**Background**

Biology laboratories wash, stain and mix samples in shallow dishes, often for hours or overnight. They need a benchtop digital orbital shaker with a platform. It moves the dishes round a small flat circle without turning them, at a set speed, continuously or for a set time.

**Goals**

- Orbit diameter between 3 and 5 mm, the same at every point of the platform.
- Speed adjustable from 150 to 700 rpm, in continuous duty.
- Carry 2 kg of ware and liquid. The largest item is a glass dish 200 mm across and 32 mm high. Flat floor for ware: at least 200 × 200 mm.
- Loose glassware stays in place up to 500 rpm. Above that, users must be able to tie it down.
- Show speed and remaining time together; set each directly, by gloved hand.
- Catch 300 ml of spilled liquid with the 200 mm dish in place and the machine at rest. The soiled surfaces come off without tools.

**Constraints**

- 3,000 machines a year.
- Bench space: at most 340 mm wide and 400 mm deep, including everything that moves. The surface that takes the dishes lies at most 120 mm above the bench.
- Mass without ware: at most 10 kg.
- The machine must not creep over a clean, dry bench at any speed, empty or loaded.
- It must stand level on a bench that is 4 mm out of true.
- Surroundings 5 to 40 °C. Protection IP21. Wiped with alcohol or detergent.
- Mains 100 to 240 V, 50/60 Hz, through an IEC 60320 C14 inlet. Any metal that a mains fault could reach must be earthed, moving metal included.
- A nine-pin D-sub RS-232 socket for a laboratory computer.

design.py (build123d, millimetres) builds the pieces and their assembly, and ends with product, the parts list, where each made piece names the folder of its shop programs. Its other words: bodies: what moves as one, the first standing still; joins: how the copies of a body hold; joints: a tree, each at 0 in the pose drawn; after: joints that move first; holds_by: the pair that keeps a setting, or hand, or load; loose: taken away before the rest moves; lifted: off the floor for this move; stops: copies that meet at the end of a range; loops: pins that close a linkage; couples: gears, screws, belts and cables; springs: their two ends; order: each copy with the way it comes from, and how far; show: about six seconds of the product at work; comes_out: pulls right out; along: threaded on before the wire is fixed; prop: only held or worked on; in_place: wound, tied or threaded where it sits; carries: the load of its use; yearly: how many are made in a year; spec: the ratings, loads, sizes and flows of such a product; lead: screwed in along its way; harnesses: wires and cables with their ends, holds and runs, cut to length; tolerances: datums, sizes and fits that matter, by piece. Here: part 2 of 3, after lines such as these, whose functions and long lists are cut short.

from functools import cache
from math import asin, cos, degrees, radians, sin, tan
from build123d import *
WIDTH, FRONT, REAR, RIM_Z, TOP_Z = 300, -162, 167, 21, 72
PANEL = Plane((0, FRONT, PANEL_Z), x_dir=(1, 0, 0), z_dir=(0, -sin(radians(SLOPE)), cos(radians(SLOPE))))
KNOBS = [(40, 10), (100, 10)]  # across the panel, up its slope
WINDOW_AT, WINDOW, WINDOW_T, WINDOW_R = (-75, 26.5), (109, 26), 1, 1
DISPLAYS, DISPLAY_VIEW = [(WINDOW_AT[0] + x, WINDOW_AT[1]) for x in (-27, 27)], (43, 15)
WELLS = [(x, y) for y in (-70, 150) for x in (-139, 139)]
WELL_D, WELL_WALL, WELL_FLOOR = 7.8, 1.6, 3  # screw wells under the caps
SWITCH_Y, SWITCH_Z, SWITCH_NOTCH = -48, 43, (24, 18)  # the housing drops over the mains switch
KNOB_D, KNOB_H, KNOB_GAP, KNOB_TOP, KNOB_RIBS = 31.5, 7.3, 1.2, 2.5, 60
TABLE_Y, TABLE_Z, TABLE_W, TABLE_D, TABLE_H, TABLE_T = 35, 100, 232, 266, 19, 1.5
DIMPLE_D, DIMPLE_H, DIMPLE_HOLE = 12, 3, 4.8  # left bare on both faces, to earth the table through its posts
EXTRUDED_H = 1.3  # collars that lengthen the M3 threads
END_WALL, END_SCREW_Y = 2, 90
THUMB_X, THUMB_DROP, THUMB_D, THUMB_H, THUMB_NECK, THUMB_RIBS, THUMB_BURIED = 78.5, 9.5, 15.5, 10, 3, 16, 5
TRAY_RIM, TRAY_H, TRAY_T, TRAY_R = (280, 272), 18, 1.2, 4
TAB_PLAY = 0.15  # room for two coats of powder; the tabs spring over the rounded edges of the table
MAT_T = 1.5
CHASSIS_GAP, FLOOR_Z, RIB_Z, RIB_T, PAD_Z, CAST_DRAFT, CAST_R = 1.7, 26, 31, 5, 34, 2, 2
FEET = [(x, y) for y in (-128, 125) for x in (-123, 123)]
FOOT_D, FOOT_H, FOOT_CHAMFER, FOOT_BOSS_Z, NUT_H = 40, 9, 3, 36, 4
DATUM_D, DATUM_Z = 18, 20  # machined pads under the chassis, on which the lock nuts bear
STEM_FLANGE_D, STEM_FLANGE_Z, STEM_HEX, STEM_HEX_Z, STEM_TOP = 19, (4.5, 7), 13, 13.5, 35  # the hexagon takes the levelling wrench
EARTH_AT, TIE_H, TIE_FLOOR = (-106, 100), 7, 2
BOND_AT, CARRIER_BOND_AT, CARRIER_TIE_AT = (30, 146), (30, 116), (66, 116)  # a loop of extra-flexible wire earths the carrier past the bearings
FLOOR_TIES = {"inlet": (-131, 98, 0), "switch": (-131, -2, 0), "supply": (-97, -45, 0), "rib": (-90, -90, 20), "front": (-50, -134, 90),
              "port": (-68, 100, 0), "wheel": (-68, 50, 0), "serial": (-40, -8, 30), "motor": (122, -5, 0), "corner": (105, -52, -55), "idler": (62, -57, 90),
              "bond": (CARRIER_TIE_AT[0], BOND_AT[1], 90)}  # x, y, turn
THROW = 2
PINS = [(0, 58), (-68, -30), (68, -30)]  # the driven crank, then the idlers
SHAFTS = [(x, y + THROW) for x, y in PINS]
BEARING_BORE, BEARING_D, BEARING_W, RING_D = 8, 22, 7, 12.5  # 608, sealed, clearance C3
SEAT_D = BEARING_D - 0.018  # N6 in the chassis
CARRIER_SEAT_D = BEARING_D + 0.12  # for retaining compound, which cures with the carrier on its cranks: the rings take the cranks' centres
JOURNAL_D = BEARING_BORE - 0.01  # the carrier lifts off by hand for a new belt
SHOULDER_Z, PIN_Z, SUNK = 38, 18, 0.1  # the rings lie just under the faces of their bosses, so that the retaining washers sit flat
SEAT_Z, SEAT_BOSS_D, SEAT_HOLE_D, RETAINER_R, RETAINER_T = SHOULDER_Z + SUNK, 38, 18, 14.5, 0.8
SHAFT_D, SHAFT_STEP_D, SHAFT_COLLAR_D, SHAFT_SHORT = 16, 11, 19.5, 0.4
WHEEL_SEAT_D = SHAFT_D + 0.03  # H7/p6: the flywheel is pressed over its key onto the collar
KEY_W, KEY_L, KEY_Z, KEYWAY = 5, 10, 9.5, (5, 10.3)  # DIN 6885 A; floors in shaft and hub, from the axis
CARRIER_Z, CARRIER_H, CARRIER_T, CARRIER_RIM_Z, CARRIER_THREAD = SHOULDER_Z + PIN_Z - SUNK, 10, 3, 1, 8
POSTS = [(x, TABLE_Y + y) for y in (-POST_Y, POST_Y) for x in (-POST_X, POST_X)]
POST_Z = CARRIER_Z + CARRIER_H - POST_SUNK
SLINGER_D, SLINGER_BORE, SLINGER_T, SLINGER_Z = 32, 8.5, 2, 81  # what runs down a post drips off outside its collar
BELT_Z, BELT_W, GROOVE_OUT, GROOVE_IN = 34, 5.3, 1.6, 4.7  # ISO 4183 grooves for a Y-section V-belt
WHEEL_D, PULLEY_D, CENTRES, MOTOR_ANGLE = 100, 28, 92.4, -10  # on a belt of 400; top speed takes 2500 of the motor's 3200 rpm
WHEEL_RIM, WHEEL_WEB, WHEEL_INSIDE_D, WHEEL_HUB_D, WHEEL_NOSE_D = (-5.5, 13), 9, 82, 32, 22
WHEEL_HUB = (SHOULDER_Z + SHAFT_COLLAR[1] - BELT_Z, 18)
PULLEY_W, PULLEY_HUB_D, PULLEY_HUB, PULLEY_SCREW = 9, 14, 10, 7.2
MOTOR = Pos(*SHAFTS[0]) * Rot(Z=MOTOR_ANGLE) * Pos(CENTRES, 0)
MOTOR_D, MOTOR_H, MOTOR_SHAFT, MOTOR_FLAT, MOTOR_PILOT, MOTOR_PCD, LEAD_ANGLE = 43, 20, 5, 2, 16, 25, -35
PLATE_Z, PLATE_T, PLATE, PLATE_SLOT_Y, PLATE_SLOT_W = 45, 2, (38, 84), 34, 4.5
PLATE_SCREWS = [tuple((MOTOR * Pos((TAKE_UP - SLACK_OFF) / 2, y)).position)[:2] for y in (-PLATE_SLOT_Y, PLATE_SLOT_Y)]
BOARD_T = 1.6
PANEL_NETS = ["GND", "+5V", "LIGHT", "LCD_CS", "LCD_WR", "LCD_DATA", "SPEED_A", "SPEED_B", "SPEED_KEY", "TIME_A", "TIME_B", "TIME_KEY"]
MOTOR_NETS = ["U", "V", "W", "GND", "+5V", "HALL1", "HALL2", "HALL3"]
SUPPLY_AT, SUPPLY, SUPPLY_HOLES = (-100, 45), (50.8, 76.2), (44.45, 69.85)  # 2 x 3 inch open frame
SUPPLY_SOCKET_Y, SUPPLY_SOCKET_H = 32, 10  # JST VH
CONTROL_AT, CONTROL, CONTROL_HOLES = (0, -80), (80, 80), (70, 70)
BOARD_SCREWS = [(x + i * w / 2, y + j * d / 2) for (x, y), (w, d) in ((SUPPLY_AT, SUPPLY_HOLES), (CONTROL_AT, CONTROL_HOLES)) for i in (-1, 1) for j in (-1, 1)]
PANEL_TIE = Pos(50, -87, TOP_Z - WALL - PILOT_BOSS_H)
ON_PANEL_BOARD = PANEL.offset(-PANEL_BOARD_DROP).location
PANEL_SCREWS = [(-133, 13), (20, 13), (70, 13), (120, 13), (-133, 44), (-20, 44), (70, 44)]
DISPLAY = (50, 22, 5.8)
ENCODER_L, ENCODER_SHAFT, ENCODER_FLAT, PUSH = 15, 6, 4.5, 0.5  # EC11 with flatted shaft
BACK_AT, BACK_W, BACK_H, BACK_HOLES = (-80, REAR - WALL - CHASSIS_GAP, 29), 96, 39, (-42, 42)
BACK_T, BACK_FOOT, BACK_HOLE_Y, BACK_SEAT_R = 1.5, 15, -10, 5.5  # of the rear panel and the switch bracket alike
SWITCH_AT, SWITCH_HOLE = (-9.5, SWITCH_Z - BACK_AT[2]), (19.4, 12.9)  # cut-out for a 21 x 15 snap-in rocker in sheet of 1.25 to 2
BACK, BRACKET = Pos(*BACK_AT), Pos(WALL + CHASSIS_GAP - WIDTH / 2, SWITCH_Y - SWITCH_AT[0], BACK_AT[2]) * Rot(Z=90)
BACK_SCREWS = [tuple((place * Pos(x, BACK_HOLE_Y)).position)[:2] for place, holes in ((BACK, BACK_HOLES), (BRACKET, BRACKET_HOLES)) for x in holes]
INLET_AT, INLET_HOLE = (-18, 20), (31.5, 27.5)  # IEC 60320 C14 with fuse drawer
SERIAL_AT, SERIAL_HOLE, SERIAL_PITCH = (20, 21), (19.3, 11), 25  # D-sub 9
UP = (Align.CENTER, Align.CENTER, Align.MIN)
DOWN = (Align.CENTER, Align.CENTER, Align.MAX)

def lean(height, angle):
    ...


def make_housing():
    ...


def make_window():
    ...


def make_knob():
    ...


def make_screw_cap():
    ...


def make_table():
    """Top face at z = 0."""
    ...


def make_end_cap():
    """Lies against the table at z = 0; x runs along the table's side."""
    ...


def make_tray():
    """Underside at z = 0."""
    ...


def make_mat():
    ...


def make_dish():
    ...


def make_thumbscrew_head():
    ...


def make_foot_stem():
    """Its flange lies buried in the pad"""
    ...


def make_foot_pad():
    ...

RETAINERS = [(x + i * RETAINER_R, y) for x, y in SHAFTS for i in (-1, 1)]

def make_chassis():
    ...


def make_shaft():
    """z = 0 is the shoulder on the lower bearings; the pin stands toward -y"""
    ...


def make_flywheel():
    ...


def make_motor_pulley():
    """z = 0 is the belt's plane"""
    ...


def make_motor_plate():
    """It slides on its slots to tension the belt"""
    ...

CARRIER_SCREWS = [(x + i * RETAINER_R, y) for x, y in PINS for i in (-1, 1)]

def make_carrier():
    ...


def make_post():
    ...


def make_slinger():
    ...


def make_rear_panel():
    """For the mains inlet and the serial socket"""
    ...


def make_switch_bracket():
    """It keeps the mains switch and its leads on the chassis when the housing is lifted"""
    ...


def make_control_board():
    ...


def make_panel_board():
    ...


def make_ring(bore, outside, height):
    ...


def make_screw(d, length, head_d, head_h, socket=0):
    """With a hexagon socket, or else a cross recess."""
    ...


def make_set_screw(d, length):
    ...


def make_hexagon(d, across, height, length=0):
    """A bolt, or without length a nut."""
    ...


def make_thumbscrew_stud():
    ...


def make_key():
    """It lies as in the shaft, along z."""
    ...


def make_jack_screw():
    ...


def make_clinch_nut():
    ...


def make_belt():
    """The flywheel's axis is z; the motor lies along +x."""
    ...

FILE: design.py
def make_motor_stator():
    with BuildPart() as stator:
        Cylinder(MOTOR_D / 2, 5.5, align=UP)
        Cylinder(MOTOR_PILOT / 2, 1.5, align=DOWN)
        Cylinder(MOTOR_D / 2 - 4, MOTOR_H - 2, align=UP)
        Hole(MOTOR_SHAFT / 2)
        with PolarLocations(MOTOR_PCD / 2, 3, 90):
            Cylinder(1.5, 5, align=UP, mode=Mode.SUBTRACT)
    return stator.part


def make_motor_rotor():
    reach = PLATE_Z + PLATE_T - BELT_Z + PULLEY_W / 2
    with BuildPart() as rotor:
        with Locations((0, 0, MOTOR_H)):
            Cylinder(MOTOR_D / 2, MOTOR_H - 6.5, align=DOWN)
        Cylinder(MOTOR_D / 2 - 3.5, MOTOR_H - 2, align=UP, mode=Mode.SUBTRACT)
        with Locations((0, 0, -reach)):
            Cylinder(MOTOR_SHAFT / 2 - 0.01, reach + MOTOR_H, align=UP)
        with Locations((MOTOR_FLAT, 0, -3)):
            Box(2, MOTOR_SHAFT, reach, align=(Align.MIN, Align.CENTER, Align.MAX), mode=Mode.SUBTRACT)
    return rotor.part


def make_supply():
    """Open-frame supply, 3 x 2 inches; mains socket toward -y, 24 V socket toward +y."""
    with BuildPart() as supply:
        Box(*SUPPLY, BOARD_T, align=UP)
        with GridLocations(*SUPPLY_HOLES, 2, 2):
            Hole(1.7)
        with Locations((0, 0, BOARD_T)):
            with Locations((-4, 4)):
                Box(24, 22, 18, align=UP)
            with Locations((-8, -17), (12, -17)):
                Cylinder(7, 18, align=UP)
            with Locations((-12, 21), (0, 21)):
                Cylinder(4, 14, align=UP)
            with Locations((16, 4)):
                Box(3, 24, 16, align=UP)
            for y, width in ((-SUPPLY_SOCKET_Y, 11.8), (SUPPLY_SOCKET_Y, 7.9)):
                with Locations((0, y)):
                    Box(width + 1.6, 10, SUPPLY_SOCKET_H, align=UP)
                    with Locations((0, 0, 3)):
                        Box(width + 0.2, 8.7, SUPPLY_SOCKET_H, align=UP, mode=Mode.SUBTRACT)
    return supply.part


def make_display():
    with BuildPart() as display:
        Box(*DISPLAY, align=UP)
    return display.part


def make_encoder():
    with BuildPart() as body:
        Box(12, 11.6, 4.5, align=UP)
        Cylinder(3.5, 8.5, align=UP)
        with Locations((0, 0, 2)):
            Cylinder(4, 1.5 + PUSH, align=UP, mode=Mode.SUBTRACT)
            Cylinder(ENCODER_SHAFT / 2 + 0.03, ENCODER_L, align=UP, mode=Mode.SUBTRACT)
    return body.part


def make_encoder_shaft():
    with BuildPart() as shaft:
        with Locations((0, 0, 2 + PUSH)):
            Cylinder(3.9, 1.5, align=UP)
            Cylinder(ENCODER_SHAFT / 2, ENCODER_L - 2 - PUSH, align=UP)
        with Locations((0, ENCODER_FLAT - ENCODER_SHAFT / 2, ENCODER_L)):
            Box(ENCODER_SHAFT, ENCODER_SHAFT, 5, align=(Align.CENTER, Align.MIN, Align.MAX), mode=Mode.SUBTRACT)
    return shaft.part


def snap_arms(half, grip, width):
    """Two sprung barbs that catch behind a wall of thickness grip, which lies under z = 0."""
    with BuildPart() as arms:
        with BuildSketch(Plane.XZ):
            Polygon((half - 2, -10.5), (half, -10.5), (half + 0.7, -grip - 0.8), (half + 0.7, -grip), (half - 0.7, -grip), (half - 0.7, -9.5), (half - 2, -9.5), align=None)
            mirror(about=Plane.YZ)
        extrude(amount=width / 2, both=True)
    return arms.part


ROCKER_PIVOT, ROCKER_SWING, SWITCH_TAB, SWITCH_PITCH = 1, 24, 17, 7
# Inside the switch, the rocker's sprung plunger stands in a greased cup on the contact blade and throws it over centre
CHAMBER, CHAMBER_Z, CRADLE_Z, TERMINAL_T = (13, 7), -10, -7.8, 0.8
CONTACT_BLADE, BLADE_WAIST, CUP_D, CUP_H, TOGGLE = (10, 5, 0.5), 3.6, 3.2, 3.5, 3.2  # the toggle: from the cradle to the centre of the plunger's ball
SLEEVE_D, SLEEVE_Z, SLEEVE_L = 5.4, 1, 5.6
PLUNGER_D, PLUNGER_L, PLUNGER_TIP_R, PLUNGER_NECK_D, PLUNGER_NOSE, PLUNGER_SEAT = 3.6, 7.3, 1.1, 1.3, 2.5, 2.9
BLADE_TILT = degrees(asin((ROCKER_PIVOT - CRADLE_Z) * sin(radians(ROCKER_SWING / 2)) / TOGGLE)) - ROCKER_SWING / 2
PLUNGER_Z = -PLUNGER_TIP_R - TOGGLE * sin(radians(BLADE_TILT)) / sin(radians(ROCKER_SWING / 2))
SPRING_D, SPRING_WIRE, SPRING_RATE, SPRING_FREE, SPRING_L = 3, 0.4, 2.1, 8.5, SLEEVE_Z - PLUNGER_Z - PLUNGER_SEAT


def make_switch():
    with BuildPart() as body:
        Box(21, 15, 2, align=UP)
        Box(19, 12.7, 11, align=DOWN)
        with GridLocations(19, 0, 2, 1):
            Box(3.2, 7, 11, align=DOWN, mode=Mode.SUBTRACT)
        add(snap_arms(SWITCH_HOLE[0] / 2 - 0.15, BACK_T + 0.05, 6))
        with Locations((0, 0, -1)):
            Box(17.6, 10.2, 3, align=UP, mode=Mode.SUBTRACT)
        with Locations((0, 0, ROCKER_PIVOT)):
            Cylinder(0.8, 11, rotation=(90, 0, 0))
        with GridLocations(SWITCH_PITCH, 0, 2, 1), Locations((0, 0, -11)):
            Box(TERMINAL_T, 4.8, SWITCH_TAB - 11, align=DOWN)
        # One tab ends in the contact at +x, the other in the cradle; at -x is a dead rest. All are drawn as one with the case
        with Locations((0, 0, CHAMBER_Z)):
            Box(*CHAMBER, 2 - CHAMBER_Z, align=UP, mode=Mode.SUBTRACT)
            with GridLocations(SWITCH_PITCH, 0, 2, 1):
                Box(TERMINAL_T, CONTACT_BLADE[1], CRADLE_Z - CHAMBER_Z - lean((SWITCH_PITCH + TERMINAL_T) / 2, BLADE_TILT), align=UP)
            with GridLocations(0, CHAMBER[1], 1, 2):  # the cradle's horns stand in the blade's notches
                Box(TERMINAL_T, CHAMBER[1] - BLADE_WAIST - 0.2, 3, align=UP)
        with BuildSketch(Plane.XZ):
            Polygon((-TERMINAL_T, CHAMBER_Z), (TERMINAL_T, CHAMBER_Z), (0, CRADLE_Z), align=None)
        extrude(amount=CHAMBER[1] / 2, both=True)
    return body.part


def make_rocker():
    """Level, about its pivot; each heel lands on the switch's floor after half the swing."""
    heel = -(ROCKER_PIVOT + 1) / cos(radians(ROCKER_SWING / 2))
    with BuildPart() as rocker:
        with BuildSketch(Plane.XZ):
            Polygon((0, heel + 0.3), (8, heel + lean(8, ROCKER_SWING / 2)), (8, 3), (0, 2), (-8, 3), (-8, heel + lean(8, ROCKER_SWING / 2)), align=None)
            Circle(0.83, mode=Mode.SUBTRACT)
        extrude(amount=5, both=True)
        with Locations((0, 0, SLEEVE_Z)):
            Cylinder(SLEEVE_D / 2, SLEEVE_L, align=DOWN)
            Cylinder(PLUNGER_D / 2 + 0.05, SLEEVE_L, align=DOWN, mode=Mode.SUBTRACT)
    return rocker.part


def make_plunger():
    """Its tip is at z = 0; the spring stands in its hollow."""
    with BuildPart() as plunger:
        Sphere(PLUNGER_TIP_R, align=UP)
        with Locations((0, 0, PLUNGER_NOSE)):
            Cylinder(PLUNGER_NECK_D / 2, PLUNGER_NOSE - PLUNGER_TIP_R, align=DOWN)
            Cylinder(PLUNGER_D / 2, PLUNGER_L - PLUNGER_NOSE, align=UP)
        with Locations((0, 0, PLUNGER_SEAT)):
            Cylinder(SPRING_D / 2 + 0.05, PLUNGER_L, align=UP, mode=Mode.SUBTRACT)
    return plunger.part


def make_contact_blade():
    """Level, about the edge of its cradle."""
    with BuildPart() as blade:
        Box(*CONTACT_BLADE, align=UP)
        with GridLocations(0, CONTACT_BLADE[1], 1, 2):
            Box(TERMINAL_T + 0.6, CONTACT_BLADE[1] - BLADE_WAIST, CONTACT_BLADE[2], align=UP, mode=Mode.SUBTRACT)
        Cylinder(CUP_D / 2, CUP_H, align=UP)
        with Locations((0, 0, TOGGLE - PLUNGER_TIP_R)):
            Cylinder(PLUNGER_TIP_R + 0.02, CUP_H, align=UP, mode=Mode.SUBTRACT)
    return blade.part


INLET_TABS, INLET_DEPTH = {"L": (10, 0), "N": (1.5, -7), "E": (-7, 0)}, 26


def make_inlet():
    """The panel's outer face is z = 0; the inlet lies on its side."""
    with BuildPart() as inlet:
        Box(34, 30.5, 2.5, align=UP)
        Box(INLET_HOLE[0] - 0.3, INLET_HOLE[1] - 0.3, 18, align=DOWN)
        with GridLocations(INLET_HOLE[0], 0, 2, 1):
            Box(3.5, 9, 11, align=DOWN, mode=Mode.SUBTRACT)
        add(snap_arms(INLET_HOLE[0] / 2 - 0.15, BACK_T + 0.05, 8))
        with BuildSketch(Plane.XY.offset(2.5)) as mouth:
            with Locations((-4.5, 0)):
                Rectangle(16.3, 24.3)
            chamfer(mouth.vertices().group_by(Axis.X)[0], 4.5)
        extrude(amount=-17, mode=Mode.SUBTRACT)
        for x, y, length in ((-2.5, 7, 12), (-2.5, -7, 12), (-6.5, 0, 15)):
            with Locations((x, y, -14.5)):
                Box(4, 2, length, align=UP)
        with Locations((10, 0, 2.5)):  # fuse drawer
            Box(8, 24, 1, align=UP)
        with Locations(*[(x, y, -18) for x, y in INLET_TABS.values()]):
            Box(4.8, 0.8, INLET_DEPTH - 18, align=DOWN)
    return inlet.part


SERIAL_DEPTH, SERIAL_PINS, SERIAL_ROW = 8, 2.77, 1.42


def make_serial_socket():
    """The flange's front face is z = 0."""
    with BuildPart() as socket:
        Box(30.8, 12.5, 1, align=DOWN)
        Box(19, 10, 5, align=DOWN)
        with GridLocations(SERIAL_PITCH, 0, 2, 1):
            Cylinder(2.6, 4, align=DOWN)
            Hole(2.85 / 2)
        with BuildSketch() as shell:
            Trapezoid(17.2, 7.9, 80, rotation=180)
            fillet(shell.vertices(), 2.3)
        extrude(amount=6)
        for y, count in ((SERIAL_ROW, 5), (-SERIAL_ROW, 4)):
            with Locations((0, y)), GridLocations(SERIAL_PINS, 0, count, 1):
                Cylinder(0.7, SERIAL_DEPTH, align=DOWN)
                Cylinder(0.55, 6, align=UP, mode=Mode.SUBTRACT)
    return socket.part


def make_tie_mount():
    with BuildPart() as mount:
        Box(13, 9, TIE_H, align=UP)
        with Locations((0, 0, TIE_H)):
            CounterBoreHole(1.65, 3.1, TIE_H - TIE_FLOOR)
        with Locations((0, 0, TIE_H - 1)):
            Box(13, 4, 1.5, align=DOWN, mode=Mode.SUBTRACT)
    return mount.part


# Places
FLIP = Rot(X=180)
TABLE = Pos(0, TABLE_Y, TABLE_Z)
THUMBS = [TABLE * Rot(Z=turn) * Pos(x, -TABLE_D / 2, -THUMB_DROP) * Rot(X=90) for turn in (0, 180) for x in (-THUMB_X, THUMB_X)]
ENDS = [TABLE * Rot(Z=turn) * Pos(0, -TABLE_W / 2, -THUMB_DROP) * Rot(X=90) for turn in (90, -90)]
SUPPLY_PLACE = Pos(*SUPPLY_AT, PAD_Z) * Rot(Z=180)
SWITCH = Plane((BRACKET.position.X, SWITCH_Y, SWITCH_Z), x_dir=(0, -1, 0), z_dir=(-1, 0, 0))
ROCKER = SWITCH.location * Pos(0, 0, ROCKER_PIVOT) * Rot(Y=-ROCKER_SWING / 2)
PLUNGER, CRADLE = ROCKER * Pos(0, 0, PLUNGER_Z), SWITCH.location * Pos(0, 0, CRADLE_Z)
TIES = {"carrier": Pos(*CARRIER_TIE_AT, CARRIER_Z) * Rot(Z=90) * FLIP, **{name: Pos(x, y, FLOOR_Z) * Rot(Z=turn) for name, (x, y, turn) in FLOOR_TIES.items()},
        "housing": PANEL_TIE * Rot(Z=90) * FLIP}
MOTOR_FACE = MOTOR * Pos(0, 0, PLATE_Z + PLATE_T)
MOTOR_LEAD = MOTOR_FACE * Rot(Z=LEAD_ANGLE)
BEARINGS = [Pos(x, y, SHOULDER_Z - k * BEARING_W) for k in (2, 1) for x, y in SHAFTS] + [Pos(x, y, SHOULDER_Z + PIN_Z) for x, y in PINS]
RETAINING = [Pos(x, y, SEAT_Z) for x, y in RETAINERS] + [Pos(x, y, CARRIER_Z) * FLIP for x, y in CARRIER_SCREWS]
SHAFT_ENDS = [Pos(x, y, SHOULDER_Z - 2 * BEARING_W) * FLIP for x, y in SHAFTS] + [Pos(x, y, SHOULDER_Z + PIN_Z + BEARING_W) for x, y in PINS]
BONDS = [Pos(*CARRIER_BOND_AT, CARRIER_Z) * FLIP, Pos(*BOND_AT, PAD_Z)]
INLET, SERIAL = [BACK * Pos(x, y, z) * Rot(X=-90) * Rot(Z=180) for (x, z), y in ((INLET_AT, 0), (SERIAL_AT, -BACK_T))]
RING_T, SERRATED_T, WASHER_T = 0.8, 0.4, 0.5  # ring terminals; M3 serrated washers; M4 serrated and M3 plain washers

if __name__ == "__main__":
    m4, m3, m3_short = make_screw(4, 8, 7.6, 2.2, socket=2.5), make_screw(3, 8, 5.6, 2.4), make_screw(3, 6, 5.6, 2.4)
    inner, outer, washer = make_ring(BEARING_BORE, RING_D, BEARING_W), make_ring(RING_D, BEARING_D, BEARING_W), make_ring(4.3, 12, 1)
    retainer, retainer_screw, serrated = make_ring(3.2, 9, RETAINER_T), make_screw(3, 8, 5.7, 1.65, socket=2), make_ring(3.2, 6, SERRATED_T)
    shaft, post, knob, cap, end_cap = make_shaft(), make_post(), make_knob(), make_screw_cap(), make_end_cap()
    head, pad, stem, mount = make_thumbscrew_head(), make_foot_pad(), make_foot_stem(), make_tie_mount()
    earth_washer, tapping = make_ring(4.3, 8, WASHER_T), make_screw(2.9, 8, 5.5, 2.4)
    assembly = Compound(children=[
        Location() * make_chassis(),  # Chassis-1
        *[Pos(x, y) * pad for x, y in FEET],  # Foot pad
        *[Pos(x, y) * stem for x, y in FEET],  # Foot stem
        *[Pos(x, y, DATUM_Z) * FLIP * make_hexagon(8, 13, NUT_H) for x, y in FEET],  # Lock nut
        *[place * inner for place in BEARINGS],  # Bearing inner ring
        *[place * outer for place in BEARINGS],  # Bearing outer ring
        *[place * retainer for place in RETAINING],  # Retaining washer
        *[place * Pos(0, 0, RETAINER_T) * retainer_screw for place in RETAINING],  # Retainer screw, thread lock
        *[Pos(x, y, SHOULDER_Z) * shaft for x, y in SHAFTS],  # Eccentric shaft
        *[place * washer for place in SHAFT_ENDS],  # Washer
        *[place * Pos(0, 0, 1) * m4 for place in SHAFT_ENDS],  # Shaft screw, thread lock
        Pos(*SHAFTS[0], BELT_Z) * make_flywheel(),  # Flywheel pulley-1
        Pos(*SHAFTS[0], SHOULDER_Z) * Pos(KEYWAY[0], 0, KEY_Z) * make_key(),  # Flywheel key-1
        MOTOR * Pos(0, 0, PLATE_Z) * make_motor_plate(),  # Motor plate-1
        MOTOR_FACE * make_motor_stator(),  # Motor-1
        MOTOR_FACE * make_motor_rotor(),  # Motor rotor-1
        *[MOTOR * Pos(0, 0, PLATE_Z) * place * FLIP * m3_short for place in PolarLocations(MOTOR_PCD / 2, 3, 90)],  # Motor screw, thread lock
        MOTOR * Pos(0, 0, BELT_Z) * make_motor_pulley(),  # Motor pulley-1
        MOTOR * Pos(MOTOR_FLAT + 5, 0, BELT_Z + PULLEY_SCREW) * Rot(Y=90) * make_set_screw(3, 5),  # Pulley set screw, thread lock-1
        *[Pos(x, y, PLATE_Z + PLATE_T) * washer for x, y in PLATE_SCREWS],  # Washer
        *[Pos(x, y, PLATE_Z + PLATE_T + 1) * m4 for x, y in PLATE_SCREWS],  # Plate screw, thread lock
        Pos(*SHAFTS[0], BELT_Z) * Rot(Z=MOTOR_ANGLE) * make_belt(),  # Belt-1
        Pos(0, 0, CARRIER_Z) * make_carrier(),  # Carrier-1
        *[Pos(x, y, POST_Z) * post for x, y in POSTS],  # Post
        *[Pos(x, y, POST_Z - CARRIER_T) * FLIP * m4 for x, y in POSTS],  # Post screw, thread lock
        *[Pos(x, y, SLINGER_Z) * make_slinger() for x, y in POSTS],  # Slinger
        *[Pos(x, y, TABLE_Z - DIMPLE_H) * earth_washer for x, y in POSTS],  # Earth lock washer
        *[Pos(x, y, TABLE_Z - DIMPLE_H + WASHER_T) * m4 for x, y in POSTS],  # Table screw
        SUPPLY_PLACE * make_supply(),  # Power supply-1
        Pos(*CONTROL_AT, PAD_Z) * make_control_board(),  # Control board-1
        *[Pos(x, y, PAD_Z + BOARD_T) * m3 for x, y in BOARD_SCREWS],  # Board screw, thread lock
        Pos(*EARTH_AT, PAD_Z + RING_T) * earth_washer,  # Earth lock washer-5
        Pos(*EARTH_AT, PAD_Z + RING_T + WASHER_T) * m4,  # Earth screw-1
        *[place * Pos(0, 0, RING_T) * serrated for place in BONDS],  # Serrated washer
        *[place * Pos(0, 0, RING_T + SERRATED_T) * m3 for place in BONDS],  # Bond screw
        *[place * mount for place in TIES.values()],  # Tie mount
        *[TIES[name] * Pos(0, 0, TIE_FLOOR) * m3_short for name in ("carrier", *FLOOR_TIES)],  # Mount screw, thread lock
        BACK * make_rear_panel(),  # Rear panel-1
        BRACKET * make_switch_bracket(),  # Switch bracket-1
        *[Pos(x, y, BACK_AT[2] + BACK_T) * serrated for x, y in BACK_SCREWS],  # Serrated washer
        *[Pos(x, y, BACK_AT[2] + BACK_T + SERRATED_T) * m3_short for x, y in BACK_SCREWS[:2]],  # Rear panel screw
        *[Pos(x, y, BACK_AT[2] + BACK_T + SERRATED_T) * m3_short for x, y in BACK_SCREWS[2:]],  # Bracket screw
        INLET * make_inlet(),  # Fused mains inlet-1
        SERIAL * make_serial_socket(),  # Serial socket-1
        *[SERIAL * Pos(i * SERIAL_PITCH / 2, 0, BACK_T) * make_jack_screw() for i in (-1, 1)],  # Jack screw, thread lock
        Location() * make_housing(),  # Housing-1
        PANEL.location * Pos(*WINDOW_AT, -WINDOW_T) * make_window(),  # Window-1
        ON_PANEL_BOARD * Pos(0, 0, -BOARD_T) * make_panel_board(),  # Panel board-1
        *[ON_PANEL_BOARD * Pos(x, y) * make_display() for x, y in DISPLAYS],  # Display
        *[ON_PANEL_BOARD * Pos(x, y) * make_encoder() for x, y in KNOBS],  # Encoder
        *[ON_PANEL_BOARD * Pos(x, y) * make_encoder_shaft() for x, y in KNOBS],  # Encoder shaft
        *[ON_PANEL_BOARD * Pos(x, y, -BOARD_T) * FLIP * tapping for x, y in PANEL_SCREWS],  # Panel screw
        TIES["housing"] * Pos(0, 0, TIE_FLOOR) * tapping,  # Panel screw-8
        *[PANEL.location * Pos(x, y, KNOB_GAP) * knob for x, y in KNOBS],  # Knob
        SWITCH.location * make_switch(),  # Mains switch-1
        ROCKER * make_rocker(),  # Rocker-1
        PLUNGER * make_plunger(),  # Rocker plunger-1
        PLUNGER * Pos(0, 0, PLUNGER_SEAT) * make_ring(SPRING_D - 2 * SPRING_WIRE, SPRING_D, SPRING_L),  # Plunger spring-1
        CRADLE * Rot(Y=BLADE_TILT) * make_contact_blade(),  # Contact blade-1
        *[Pos(x, y, PAD_Z + WELL_FLOOR) * make_ring(3.2, 7, WASHER_T) for x, y in WELLS],  # Housing washer
        *[Pos(x, y, PAD_Z + WELL_FLOOR + WASHER_T) * m3 for x, y in WELLS],  # Housing screw, nylon patch
        *[Pos(x, y, TOP_Z) * cap for x, y in WELLS],  # Screw cap
        TABLE * make_table(),  # Table-1
        *[place * Pos(0, 0, -TABLE_T) * FLIP * make_clinch_nut() for place in THUMBS],  # Clinch nut
        *[place * end_cap for place in ENDS],  # End cap
        *[place * Pos(x, 0, END_WALL) * m3_short for place in ENDS for x in (-END_SCREW_Y, END_SCREW_Y)],  # End cap screw, nylon patch
        TABLE * make_tray(),  # Tray-1
        TABLE * Pos(0, 0, TRAY_T) * make_mat(),  # Mat-1
        *[place * Pos(0, 0, TAB_PLAY + TRAY_T) * head for place in THUMBS],  # Thumbscrew head
        *[place * Pos(0, 0, TAB_PLAY + TRAY_T + THUMB_BURIED) * make_thumbscrew_stud() for place in THUMBS],  # Thumbscrew stud
        TABLE * Pos(0, 0, TRAY_T + MAT_T) * make_dish(),  # Dish-1
    ])


def copies(name, *numbers):
    return [f"{name}-{n}" for n in numbers]


def put(names, way=(0, 0, 1), travel=30, **more):
    return {"put": names, "from": list(way), "travel": travel, **more}


def point(place, x=0, y=0, z=0):
    return list((place * Pos(x, y, z)).position)


def way(place, x=0, y=0, z=1):
    return list(Vector(point(place, x, y, z)) - place.position)


def bearing(n):
    return [f"Bearing inner ring-{n}", f"Bearing outer ring-{n}"]


def crank(n):
    return [f"Eccentric shaft-{n}", *copies("Bearing inner ring", n, n + 3, n + 6), *copies("Washer", n, n + 3), *copies("Shaft screw, thread lock", n, n + 3)]


def ties(*names, height=2.5):
    """Cable ties through their mounts; height is that of the bundle's middle over the mount."""
    return {name: {"tie": f"Tie mount-{list(TIES).index(name) + 1}", "at": point(TIES[name], z=TIE_H + height), "along": way(TIES[name], 0, 1, 0)} for name in names}


def spade(name, place, x, y, depth, across=(1, 0)):
    return {"on": name, "by": "spade 4.8", "at": point(place, x, y, -depth), "out": way(place, z=-1), "row": way(place, *across, 0)}


def supply_plug(pins, y):
    return {"on": "Power supply-1", "by": f"JST VH {pins}", "at": point(SUPPLY_PLACE, 0, y, BOARD_T + SUPPLY_SOCKET_H), "out": [0, 0, 1], "row": [1, 0, 0]}


def socket(ref):
    return {"board": "Control board-1", "ref": ref}


TWO, THREE, FOUR = (1, 2), (1, 2, 3), (1, 2, 3, 4)
Z, BELOW, OUT, IN = [0, 0, 1], [0, 0, -1], list(PANEL.z_dir), list(-PANEL.z_dir)
KNOB_NAMES = ["speed knob", "time knob"]
THUMB_NAMES, FOOT_NAMES, NUT_NAMES = ([f"{name} {n}" for n in FOUR] for name in ("thumbscrew", "foot", "lock nut"))
LOOSE = 720  # two turns free the tray
NUT_RUN = 360 * (DATUM_Z - NUT_H - STEM_HEX_Z) / 1.25
ON_FLOOR = range(2, len(TIES))  # the tie mounts of the chassis
MOTOR_UNIT = "brushless outer-rotor motor 24 V 15 W, 3200 rpm, with Hall sensors and leads"
ENCODER_UNIT = "rotary encoder EC11, 20 detents, 4 N push switch, 6 mm flatted shaft"
SWITCH_UNIT = f"snap-in rocker switch 250 V 6 A, 5 N, with plunger spring {SPRING_RATE} N/mm, free length {SPRING_FREE}, wire {SPRING_WIRE}"
USUAL = "usual values of such a bought unit"

product = {
    "name": "Benchtop digital orbital shaker",
    "yearly": 3000,
    "pieces": {
        "Housing": {"folder": "housing", "material": "ABS V0", "finish": "#c6c7cc plastic"},
        "Window": {"folder": "window", "material": "PC", "finish": "clear"},
        "Knob": {"folder": "knob", "material": "ABS", "finish": "#c6c7cc plastic"},
        "Screw cap": {"folder": "screw_cap", "material": "TPE", "finish": "black plastic"},
        "Table": {"folder": "table", "material": "steel DC01", "finish": "#e2e1dd paint",
                  "threads": [{"male": False, "d": 3, "pitch": 0.5, "from": [i * TABLE_W / 2, y, -THUMB_DROP], "to": [i * (TABLE_W / 2 - TABLE_T - EXTRUDED_H), y, -THUMB_DROP]}
                              for i in (-1, 1) for y in (-END_SCREW_Y, END_SCREW_Y)]},
        "End cap": {"folder": "end_cap", "material": "ABS", "finish": "#efefed plastic"},
        "Tray": {"folder": "tray", "material": "aluminium 5052-H32", "finish": "#e6e5e0 paint"},
        "Mat": {"folder": "mat", "material": "rubber NBR", "finish": "black rubber"},
        "Dish": {"bought": "glass culture dish 200 x 32", "material": "borosilicate glass 3.3", "finish": "clear", "grams": 230, "prop": True},
        "Thumbscrew head": {"folder": "thumbscrew_head", "material": "PA6-GF30", "finish": "black plastic"},
        "Foot pad": {"folder": "foot_pad", "material": "rubber NBR", "finish": "#a9abb0 plastic"},
        "Foot stem": {"folder": "foot_stem", "material": "cold-heading steel C10C", "finish": "zinc steel"},
        "Chassis": {"folder": "chassis", "material": "cast iron", "finish": "dark grey paint"},
        "Eccentric shaft": {"folder": "eccentric_shaft", "material": "steel C45", "finish": "steel"},
        "Flywheel pulley": {"folder": "flywheel_pulley", "material": "cast iron", "finish": "blackened steel"},
        "Motor pulley": {"folder": "motor_pulley", "material": "aluminium 6061-T6", "finish": "aluminium"},
        "Motor plate": {"folder": "motor_plate", "material": "steel DC01", "finish": "zinc steel"},
        "Carrier": {"folder": "carrier", "material": "aluminium A380", "finish": "aluminium"},
        "Post": {"folder": "post", "material": "stainless steel 303", "finish": "stainless steel"},
        "Slinger": {"folder": "slinger", "material": "rubber NBR", "finish": "black rubber"},
        "Switch bracket": {"folder": "switch_bracket", "material": "steel DC01", "finish": "zinc steel"},
        "Rear panel": {"folder": "rear_panel", "material": "steel DC01", "finish": "zinc steel"},
        "Control board": {"folder": "control_board", "material": "FR4", "finish": "green plastic"},
        "Panel board": {"folder": "panel_board", "material": "FR4", "finish": "green plastic"},
        "Bearing inner ring": {"bought": "BEARING 608"},
        "Bearing outer ring": {"bought": "BEARING 608"},
        "Belt": {"bought": "V-belt Y 400, corded", "material": "rubber CR", "finish": "black rubber", "grams": 10},
        "Motor": {"bought": MOTOR_UNIT, "material": "steel", "finish": "aluminium", "grams": 95,
                  "threads": [{"male": False, "d": 3, "pitch": 0.5, "from": point(p), "to": point(p, z=5)} for p in PolarLocations(MOTOR_PCD / 2, 3, 90)]},
        "Motor rotor": {"bought": MOTOR_UNIT, "material": "steel", "finish": "zinc steel", "grams": 55},
        "Power supply": {"bought": "open-frame power supply 100-240 V to 24 V 30 W, 3 x 2 inch", "material": "FR4", "finish": "dark green plastic", "grams": 90},
        "Fused mains inlet": {"bought": "snap-in mains inlet IEC C14 250 V with drawer and 5 x 20 fuse T1A", "material": "PA6 V0", "finish": "black plastic", "grams": 18},
        "Mains switch": {"bought": SWITCH_UNIT, "material": "PA6 V0", "finish": "#c6c7cc plastic", "grams": 3.3},
        "Rocker": {"bought": SWITCH_UNIT, "material": "PA6 V0", "finish": "#c6c7cc plastic", "grams": 1},
        "Rocker plunger": {"bought": SWITCH_UNIT, "material": "brass", "finish": "nickel", "grams": 0.2},
        "Plunger spring": {"bought": SWITCH_UNIT, "material": "spring steel", "finish": "steel", "grams": 0.1},
        "Contact blade": {"bought": SWITCH_UNIT, "material": "brass", "finish": "silver", "grams": 0.4},
        "Serial socket": {"bought": "D-sub 9 socket, solder cups, threaded flange", "material": "steel", "finish": "zinc steel", "grams": 7,
                          "threads": [{"male": False, "d": 2.85, "pitch": 0.635, "from": [i * SERIAL_PITCH / 2, 0, 0], "to": [i * SERIAL_PITCH / 2, 0, -4]} for i in (-1, 1)]},
        "Jack screw, thread lock": {"bought": "D-sub jack screw 4-40", "material": "brass", "finish": "nickel", "grams": 1,
                       "threads": [{"male": True, "d": 2.85, "pitch": 0.635, "from": [0, 0, 0], "to": [0, 0, -5]}]},
        "Display": {"bought": "four-digit LCD 50 x 22 on its LED backlight 5 V 0.1 W", "material": "glass", "finish": "#93a3bd plastic", "grams": 11},
        "Encoder": {"bought": ENCODER_UNIT, "material": "zinc", "finish": "zinc steel", "grams": 3},
        "Encoder shaft": {"bought": ENCODER_UNIT, "material": "aluminium", "finish": "aluminium", "grams": 1},
        "Tie mount": {"bought": "screw-down cable tie mount 13 x 9, for M3", "material": "PA6", "finish": "white plastic", "grams": 0.6},
        "Washer": {"bought": "large washer ISO 7093, 4.3 x 12 x 1", "material": "steel", "finish": "zinc steel", "grams": 0.8},
        "Retaining washer": {"bought": "large washer ISO 7093, 3.2 x 9 x 0.8", "material": "steel", "finish": "zinc steel", "grams": 0.3},
        "Serrated washer": {"bought": "serrated lock washer DIN 6798 A, 3.2 x 6 x 0.4", "material": "spring steel", "finish": "zinc steel", "grams": 0.06},
        "Earth lock washer": {"bought": "serrated lock washer DIN 6798 A, 4.3 x 8 x 0.5", "material": "spring steel", "finish": "zinc steel", "grams": 0.2},
        "Flywheel key": {"bought": "parallel key DIN 6885 A, 5 x 5 x 10", "material": "steel", "finish": "steel", "grams": 1.8},
        "Housing washer": {"bought": "ISO7089 M3"},
        "Lock nut": {"bought": "ISO4035 M8"},
        "Thumbscrew stud": {"bought": "ISO4017 M4x12"},
        "Clinch nut": {"bought": "CLINCH M4"},
        "Pulley set screw, thread lock": {"bought": "ISO4026 M3x5"},
        "Panel screw": {"bought": "TAPPING 2.9x8"},
        "Retainer screw, thread lock": {"bought": "ISO7380 M3x8"},
        **{name: {"bought": "ISO7380 M4x8"} for name in ("Shaft screw, thread lock", "Plate screw, thread lock", "Post screw, thread lock", "Table screw", "Earth screw")},
        **{name: {"bought": "ISO7045 M3x8"} for name in ("Board screw, thread lock", "Housing screw, nylon patch", "Bond screw")},
        **{name: {"bought": "ISO7045 M3x6"} for name in ("Motor screw, thread lock", "Mount screw, thread lock", "Rear panel screw", "Bracket screw", "End cap screw, nylon patch")},
    },
    "bodies": {
        "frame": ["Chassis-1"],
        "rotor": ["Motor rotor-1", "Motor pulley-1", "Pulley set screw, thread lock-1"],
        "crank": [*crank(1), "Flywheel pulley-1", "Flywheel key-1"],
        "left idler": crank(2),
        "right idler": crank(3),
        "table": ["Carrier-1", "Table-1", *copies("Bearing outer ring", 7, 8, 9), *copies("Retaining washer", *range(7, 13)), *copies("Retainer screw, thread lock", *range(7, 13)),
                  "Serrated washer-1", "Bond screw-1", "Tie mount-1", "Mount screw, thread lock-1", *copies("Post", *FOUR), *copies("Slinger", *FOUR), *copies("Earth lock washer", *FOUR),
                  *copies("Post screw, thread lock", *FOUR), *copies("Table screw", *FOUR), *copies("Clinch nut", *FOUR), *copies("End cap", *TWO), *copies("End cap screw, nylon patch", *FOUR)],
        "tray": ["Tray-1", "Mat-1"],
        "dish": ["Dish-1"],
        "rocker": ["Rocker-1", "Plunger spring-1"],
        "plunger": ["Rocker plunger-1"],
        "contact": ["Contact blade-1"],
        **{name: [f"Thumbscrew head-{n}", f"Thumbscrew stud-{n}"] for n, name in enumerate(THUMB_NAMES, 1)},
        **{name: [f"Knob-{n}", f"Encoder shaft-{n}"] for n, name in enumerate(KNOB_NAMES, 1)},
        **{name: [f"Foot pad-{n}", f"Foot stem-{n}"] for n, name in enumerate(FOOT_NAMES, 1)},
        **{name: [f"Lock nut-{n}"] for n, name in enumerate(NUT_NAMES, 1)},
    },
    "joins": [
        *[[f"Foot pad-{n}", f"Foot stem-{n}", "overmould"] for n in FOUR],
        *[[f"Thumbscrew head-{n}", f"Thumbscrew stud-{n}", "overmould"] for n in FOUR],
        *[[f"Clinch nut-{n}", "Table-1", "press"] for n in FOUR],  # self-clinching: the sheet flows into an undercut of the shank
        *[[f"Screw cap-{n}", "Housing-1", "press"] for n in FOUR],  # by its soft bead
        *[[f"Knob-{n}", f"Encoder shaft-{n}", "press"] for n in TWO],  # by its crush ribs
        *[[name, "Panel board-1", "solder"] for name in copies("Display", *TWO) + copies("Encoder", *TWO)],
        *[[f"Bearing outer ring-{n}", "Chassis-1", "press"] for n in range(1, 7)],
        *[[f"Bearing outer ring-{n}", "Carrier-1", "glue"] for n in (7, 8, 9)],  # anaerobic retaining compound
        *[[f"Slinger-{n}", f"Post-{n}", "press"] for n in FOUR],  # stretched onto the neck
        ["Flywheel pulley-1", "Eccentric shaft-1", "press"],
        ["Window-1", "Housing-1", "glue"], ["Mains switch-1", "Switch bracket-1", "snap"], ["Fused mains inlet-1", "Rear panel-1", "snap"], ["Mat-1", "Tray-1", "rests"],
    ],

    "joints": [
        # The motor plate slides to tension the belt; it is set in the works and has no joint
        {"name": "motor", "type": "hinge", "on": "frame", "moves": "rotor", "at": point(MOTOR_FACE), "axis": Z},
        {"name": "orbit", "type": "hinge", "on": "frame", "moves": "crank", "at": [*SHAFTS[0], SHOULDER_Z], "axis": Z},
        {"name": "crank pin", "type": "hinge", "on": "crank", "moves": "table", "at": [*PINS[0], CARRIER_Z], "axis": Z},
        *[{"name": name, "type": "hinge", "on": "frame", "moves": name, "at": [*at, SHOULDER_Z], "axis": Z} for name, at in zip(("left idler", "right idler"), SHAFTS[1:])],
        # At 0 a thumbscrew clamps its tab to the skirt, coat on coat
        *[{"name": name, "type": "screw", "on": "table", "moves": name, "at": point(place), "axis": way(place), "pitch": 0.7, "range": [0, 9 * 360], "comes_out": True}
          for name, place in zip(THUMB_NAMES, THUMBS)],
        {"name": "tray", "type": "slide", "on": "table", "moves": "tray", "at": point(TABLE), "axis": Z, "range": [0, 25], "comes_out": True,
         "after": dict.fromkeys(THUMB_NAMES, LOOSE), "holds_by": "hand"},  # only once lifted; seated, the thumbscrews clamp it
        {"name": "dish", "type": "slide", "on": "tray", "moves": "dish", "at": point(TABLE), "axis": Z, "range": [0, 40], "loose": True},
        # The knobs turn without end; the rocker is on at 0.
        *[{"name": name, "type": "turn-slide", "on": "frame", "moves": name, "at": point(PANEL.location, *at), "axis": IN, "range": {"slide": [0, PUSH]},
           "holds_by": [f"Encoder-{n}", f"Encoder shaft-{n}"]} for n, (name, at) in enumerate(zip(KNOB_NAMES, KNOBS), 1)],
        {"name": "mains", "type": "hinge", "on": "frame", "moves": "rocker", "at": point(SWITCH.location, z=ROCKER_PIVOT), "axis": list(SWITCH.y_dir), "range": [0, ROCKER_SWING],
         "holds_by": ["Rocker plunger-1", "Contact blade-1"]},
        {"name": "plunger", "type": "slide", "on": "rocker", "moves": "plunger", "at": point(ROCKER), "axis": way(ROCKER), "range": [0, SLEEVE_Z - PLUNGER_Z - PLUNGER_L]},
        {"name": "contact", "type": "hinge", "on": "frame", "moves": "contact", "at": point(CRADLE), "axis": list(-SWITCH.y_dir), "range": [0, 2 * BLADE_TILT]},
        # Levelling: five turns give 6 mm and leave a diameter of thread in the chassis.
        *[{"name": foot, "type": "screw", "on": "frame", "moves": foot, "at": [*at, RIM_Z], "axis": BELOW, "pitch": 1.25, "range": [0, 15 * 360], "comes_out": True, "lifted": True,
           "after": {nut: 90}, "holds_by": [f"Lock nut-{n}", "Chassis-1"]} for n, (foot, nut, at) in enumerate(zip(FOOT_NAMES, NUT_NAMES, FEET), 1)],
        *[{"name": nut, "type": "screw", "on": foot, "moves": nut, "at": [*at, RIM_Z], "axis": BELOW, "pitch": 1.25, "range": [0, NUT_RUN]} for foot, nut, at in zip(FOOT_NAMES, NUT_NAMES, FEET)],
    ],
    "stops": [
        *[{"joint": "mains", "at": at, "between": ["Rocker-1", "Mains switch-1"]} for at in (0, ROCKER_SWING)],
        *[{"joint": "contact", "at": at, "between": ["Contact blade-1", "Mains switch-1"]} for at in (0, 2 * BLADE_TILT)],
        *[{"joint": f"{name}.slide", "at": at, "between": [f"Encoder shaft-{n}", f"Encoder-{n}"]} for n, name in enumerate(KNOB_NAMES, 1) for at in (0, PUSH)],
        *[{"joint": name, "at": 0, "between": [f"Thumbscrew head-{n}", "Tray-1"]} for n, name in enumerate(THUMB_NAMES, 1)],
        {"joint": "tray", "at": 0, "between": ["Tray-1", "Table-1"]},
        *[{"joint": name, "at": at, "between": [f"Lock nut-{n}", other]} for n, name in enumerate(NUT_NAMES, 1) for at, other in ((0, "Chassis-1"), (NUT_RUN, f"Foot stem-{n}"))],
    ],
    "loops": [*[{"between": ["table", name], "at": [*at, CARRIER_Z], "axis": Z} for name, at in zip(("left idler", "right idler"), PINS[1:])],
              {"between": ["contact", "plunger"], "type": "ball", "at": point(PLUNGER, z=PLUNGER_TIP_R)}],
    "springs": [{"copy": "Plunger spring-1", "from": ["rocker", point(ROCKER, z=SLEEVE_Z)], "to": ["plunger", point(PLUNGER, z=PLUNGER_SEAT)]}],
    "couples": [{"follows": "orbit", "drive": "motor", "between": ["Flywheel pulley-1", "Motor pulley-1"], "belt": "Belt-1"}],
    "carries": [{"on": ["Mat-1"], "newtons": 25}],
    "order": [
        put(["Chassis-1"]),
        # Foot pads and thumbscrew heads are not put on their stems and bolts but moulded round them
        *[step for n in FOUR for step in ({"group": f"foot {n}", "steps": [put([f"Foot stem-{n}"]), put([f"Foot pad-{n}"], BELOW), put([f"Lock nut-{n}"])]}, put([f"@foot {n}"], BELOW))],
        *[put(bearing(n)) for n in range(1, 7)],
        put(copies("Retaining washer", *range(1, 7))), put(copies("Retainer screw, thread lock", *range(1, 7))),
        {"group": "crank", "steps": [put(["Eccentric shaft-1"]), put(["Flywheel key-1"], (1, 0, 0), 10), put(["Flywheel pulley-1"], travel=45)]},
        put(["@crank"]), put(copies("Eccentric shaft", 2, 3)),
        {"group": "motor", "steps": [put(["Motor plate-1"]), put(["Motor-1", "Motor rotor-1"]), put(copies("Motor screw, thread lock", *THREE), BELOW), put(["Motor pulley-1"], BELOW),
                                     put(["Pulley set screw, thread lock-1"], way(MOTOR, 1, 0, 0), 10)]},
        # The endless belt is looped over both pulleys while the motor plate is loose, and then tensioned
        put(["@motor"]), {"put": ["Belt-1"], "in_place": "wound"}, put(copies("Washer", 7, 8)), put(copies("Plate screw, thread lock", *TWO)),
        put(["Power supply-1", "Control board-1"]), put(copies("Board screw, thread lock", *range(1, 9))),
        put(copies("Tie mount", *ON_FLOOR)), put(copies("Mount screw, thread lock", *ON_FLOOR)),
        {"group": "rear panel", "steps": [put(["Rear panel-1"]), put(["Serial socket-1"], (0, -1, 0)), put(copies("Jack screw, thread lock", *TWO), (0, 1, 0)),
                                          put(["Fused mains inlet-1"], (0, 1, 0), 35)]},
        {"group": "switch", "steps": [put(["Switch bracket-1"]), put(["Mains switch-1", "Rocker-1", "Rocker plunger-1", "Plunger spring-1", "Contact blade-1"], SWITCH.z_dir)]},
        put(["@rear panel"], travel=45), put(["@switch"]), put(copies("Serrated washer", 3, 4, 5, 6)), put(copies("Rear panel screw", *TWO)), put(copies("Bracket screw", *TWO)),
        put(["Earth lock washer-5"]), put(["Earth screw-1"], travel=12),
        {"group": "carrier", "steps": [put(["Carrier-1"]), *[put(bearing(n), BELOW) for n in (7, 8, 9)], put(copies("Retaining washer", *range(7, 13)), BELOW),
                                       put(copies("Retainer screw, thread lock", *range(7, 13)), BELOW), put(["Serrated washer-1"], BELOW), put(["Bond screw-1"], BELOW),
                                       put(["Tie mount-1"], BELOW), put(["Mount screw, thread lock-1"], BELOW), put(copies("Post", *FOUR)), put(copies("Post screw, thread lock", *FOUR), BELOW)]},
        # With the carrier on, a hand on the flywheel holds all three shafts while their screws are tightened
        put(["@carrier"]), put(copies("Washer", *THREE), BELOW), put(copies("Shaft screw, thread lock", *THREE), BELOW),
        put(copies("Washer", 4, 5, 6)), put(copies("Shaft screw, thread lock", 4, 5, 6)), put(["Serrated washer-2"]), put(["Bond screw-2"]),
        {"group": "panel", "steps": [put(["Panel board-1"]), put(copies("Display", *TWO), OUT), *[put([f"Encoder-{n}", f"Encoder shaft-{n}"], OUT) for n in TWO]]},
        {"group": "housing", "steps": [put(["Housing-1"]), put(["Window-1"], OUT), put(["@panel"], IN, 45), put(copies("Panel screw", *range(1, 8)), IN),
                                       put([f"Tie mount-{len(TIES)}"], BELOW), put(["Panel screw-8"], BELOW)]},
        put(["@housing"], travel=80), put(copies("Housing washer", *FOUR), travel=50), put(copies("Housing screw, nylon patch", *FOUR), travel=50),
        put(copies("Screw cap", *FOUR)), put(copies("Knob", *TWO), OUT), put(copies("Slinger", *FOUR)),
        # The clinch nuts go into the bare sheet, before it is coated
        {"group": "table", "steps": [put(["Table-1"]), *[put([f"Clinch nut-{n}"], way(place, z=-1), 10) for n, place in enumerate(THUMBS, 1)],
                                     *[step for n, place in enumerate(ENDS, 1) for step in (put([f"End cap-{n}"], way(place)), put(copies("End cap screw, nylon patch", 2 * n - 1, 2 * n), way(place)))]]},
        put(["@table"]), put(copies("Earth lock washer", *FOUR)), put(copies("Table screw", *FOUR)), put(["Tray-1"]),
        *[step for n, (name, place) in enumerate(zip(THUMB_NAMES, THUMBS), 1) for step in (
            {"group": name, "steps": [put([f"Thumbscrew stud-{n}"]), put([f"Thumbscrew head-{n}"], way(place))]}, put([f"@{name}"], way(place)))],
        put(["Mat-1"]), put(["Dish-1"]),
    ],
    "harnesses": [
        # Two cable ties, not drawn, hold the mains leads together: one close to psu, one close to s1 and s2
        {"name": "Mains", "after": "Earth screw-1",
         "ends": {**{pole: spade("Fused mains inlet-1", INLET, *INLET_TABS[pole], INLET_DEPTH) for pole in "LN"}, "psu": supply_plug(3, -SUPPLY_SOCKET_Y),
                  **{f"s{n}": spade("Mains switch-1", SWITCH.location, i * SWITCH_PITCH / 2, 0, SWITCH_TAB, (0, 1)) for n, i in ((1, 1), (2, -1))}},
         "holds": {**ties("inlet", "switch"), "fork": {"at": [-132, 78, 36], "along": [0, 1, 0]}},
         "runs": [["L", 44, "inlet"], ["N", 49, "inlet"], ["inlet", 20, "fork"], ["fork", 68, [-128, 63, 48], [-112, 72, 60], "psu"], {"via": ["fork", 84, "switch"], "cover": "sleeve"},
                  ["switch", 75, [-116, -24, 36], [-105, -42, 39], [-108, -51, 43], "s1"], ["switch", 60, [-118, -22, 41], [-108, -37, 44], "s2"]],
         "wires": [["L", "L.1", "s1.1", "0.75 mm2 brown", 0.5], ["L1", "s2.1", "psu.1", "0.75 mm2 brown", 0.5], ["N", "N.1", "psu.3", "0.75 mm2 blue", 0.5]]},
        {"name": "Earth", "after": "Earth screw-1",  # ring terminals go on under their washers, before the screws
         "ends": {"E": spade("Fused mains inlet-1", INLET, *INLET_TABS["E"], INLET_DEPTH),
                  "stud": {"on": "Earth screw-1", "by": "ring M4", "at": [*EARTH_AT, PAD_Z], "out": [1, 0, 0], "row": Z}},
         "runs": [["E", 55, [-80, 104, 46], "stud"]], "wires": [["PE", "E.1", "stud.1", "0.75 mm2 green-yellow"]]},
        {"name": "Bond", "after": "Mount screw, thread lock-1", "holds": ties("carrier", "bond", height=1.3),  # only the loop between the ties flexes
         "ends": {name: {"on": f"Bond screw-{n}", "by": "ring M3", "at": point(place), "out": [1, 0, 0], "row": way(place), "after": f"Bond screw-{n}"}
                  for n, (name, place) in enumerate(zip(("moving", "fixed"), BONDS), 1)},
         "runs": [["moving", 27, "carrier", 115, [95, 115, 47], [113, 131, 42], [95, 147, 35], "bond", 27, "fixed"]],
         "wires": [["PE", "moving.1", "fixed.1", "0.75 mm2 silicone flex green-yellow"]]},
        {"name": "Supply", "after": "Earth screw-1", "ends": {"psu": supply_plug(2, SUPPLY_SOCKET_Y), "ctl": socket("J1")}, "holds": ties("supply", "rib", "front", height=1.5),
         "runs": [{"via": ["psu", 75, [-98, 4, 58], [-95, -12, 40], "supply", 50, "rib"], "cover": "sleeve"}, ["rib", 70, "front", 34, "ctl"]],
         "wires": [["+24V>VIN", "psu.1", "ctl.1", "AWG22 red", 1.25], ["GND", "psu.2", "ctl.2", "AWG22 black", 1.25]]},
        {"name": "Motor", "after": "Earth screw-1", "holds": ties("motor", "corner", "idler"),
         "ends": {"lead": {"on": "Motor-1", "by": "lead", "at": point(MOTOR_LEAD, MOTOR_D / 2, 0, 3), "out": way(MOTOR_LEAD, 1, 0, 0), "row": way(MOTOR_LEAD, 0, 1, 0), "pitch": 1.4},
                  "ctl": socket("J3")},
         "runs": [["lead", 43, "motor", 55, "corner", 45, "idler", 70, [42, -54, 46], [26, -48, 58], "ctl"]],
         "wires": [[net, f"lead.{n}", f"ctl.{n}", f"AWG{24 if n < 4 else 26} {colour}", 1.25 if n < 4 else 0.03]
                   for n, (net, colour) in enumerate(zip(MOTOR_NETS, ("yellow", "green", "blue", "black", "red", "white", "orange", "brown")), 1)]},
        {"name": "Serial", "after": "Earth screw-1", "holds": ties("port", "wheel", "serial", height=1.5),
         "ends": {"ctl": socket("J4"), "dsub": {"on": "Serial socket-1", "by": "solder", "at": point(SERIAL, 0, SERIAL_ROW, -SERIAL_DEPTH), "out": way(SERIAL, z=-1),
                                                "pins": {str(pin): point(SERIAL, (3 - pin) * SERIAL_PINS, SERIAL_ROW, -SERIAL_DEPTH) for pin in (2, 3, 5)}}},
         "runs": [["dsub", 60, "port"], {"via": ["port", 51, "wheel", 67, "serial"], "cover": "sleeve"}, ["serial", 55, [-27, -32, 45], [-23, -41, 51], "ctl"]],
         "wires": [["TXD", "ctl.1", "dsub.2", "AWG26 orange"], ["RXD", "ctl.2", "dsub.3", "AWG26 yellow"], ["GND", "ctl.3", "dsub.5", "AWG26 black"]]},
        # The panel lead goes into its board before that is screwed in; its loop lets the housing stand in front of the base while it is plugged
        {"name": "Panel", "after": "Panel screw-8", "holds": ties("housing"),
         "ends": {"ctl": socket("J2"), "lcd": {"board": "Panel board-1", "ref": "J1"}},
         "runs": [["lcd", 65, [20, -90, 60], "housing"], {"via": ["housing", 160, [84, -108, 47], [60, -131, 37], [20, -137, 35], "ctl"], "cover": "braid"}],
         "wires": [[net, f"ctl.{n}", f"lcd.{n}", f"AWG26 {'black' if n == 1 else 'red' if n == 2 else 'grey'}", 0.1 if n < 3 else 0.01] for n, net in enumerate(PANEL_NETS, 1)]},
    ],
    "tolerances": {
        "Chassis": {"general": "ISO 2768-mK", "datums": [[SHAFTS[0][0], SHAFTS[0][1] + 15, SEAT_Z], *[[*at, SEAT_Z - BEARING_W] for at in SHAFTS[:2]]],
                    "features": [*[{"at": [*at, SEAT_Z - BEARING_W], "d": SEAT_D, "size": "JS6", "position": 0.03, "ra": 1.6} for at in SHAFTS],
                                 *[{"at": [x, y + 10, SHOULDER_Z - 2 * BEARING_W], "place": 0.03} for x, y in SHAFTS]]},
        "Carrier": {"general": "ISO 2768-mK", "datums": [[PINS[0][0], PINS[0][1] + 12.5, 0], *[[*at, BEARING_W / 2] for at in PINS[:2]]],
                    "features": [*[{"at": [*at, BEARING_W / 2], "d": CARRIER_SEAT_D, "size": "H8", "position": 0.05, "ra": 3.2} for at in PINS],
                                 *[{"at": [x, y + 10, BEARING_W + SUNK], "place": 0.03} for x, y in PINS]]},
        "Eccentric shaft": {"general": "ISO 2768-fH", "datums": [[JOURNAL_D / 2 + 0.7, 0, 0], [JOURNAL_D / 2, 0, -BEARING_W]],
                            "features": [{"at": [JOURNAL_D / 2, 0, -BEARING_W], "size": "h5", "ra": 0.8}, {"at": [-WHEEL_SEAT_D / 2, 0, KEY_Z], "size": "h6", "ra": 0.8},
                                         {"at": [JOURNAL_D / 2, -THROW, PIN_Z + BEARING_W / 2], "size": "h5", "position": 0.02, "ra": 0.8}]},
        "Flywheel pulley": {"general": "ISO 2768-mK", "datums": [[0, 9.5, WHEEL_HUB[0]], [0, 0, WHEEL_RIM[1]]],
                            "features": [{"at": [0, 0, WHEEL_RIM[1]], "d": SHAFT_D, "size": "H7", "ra": 1.6}]},
    },
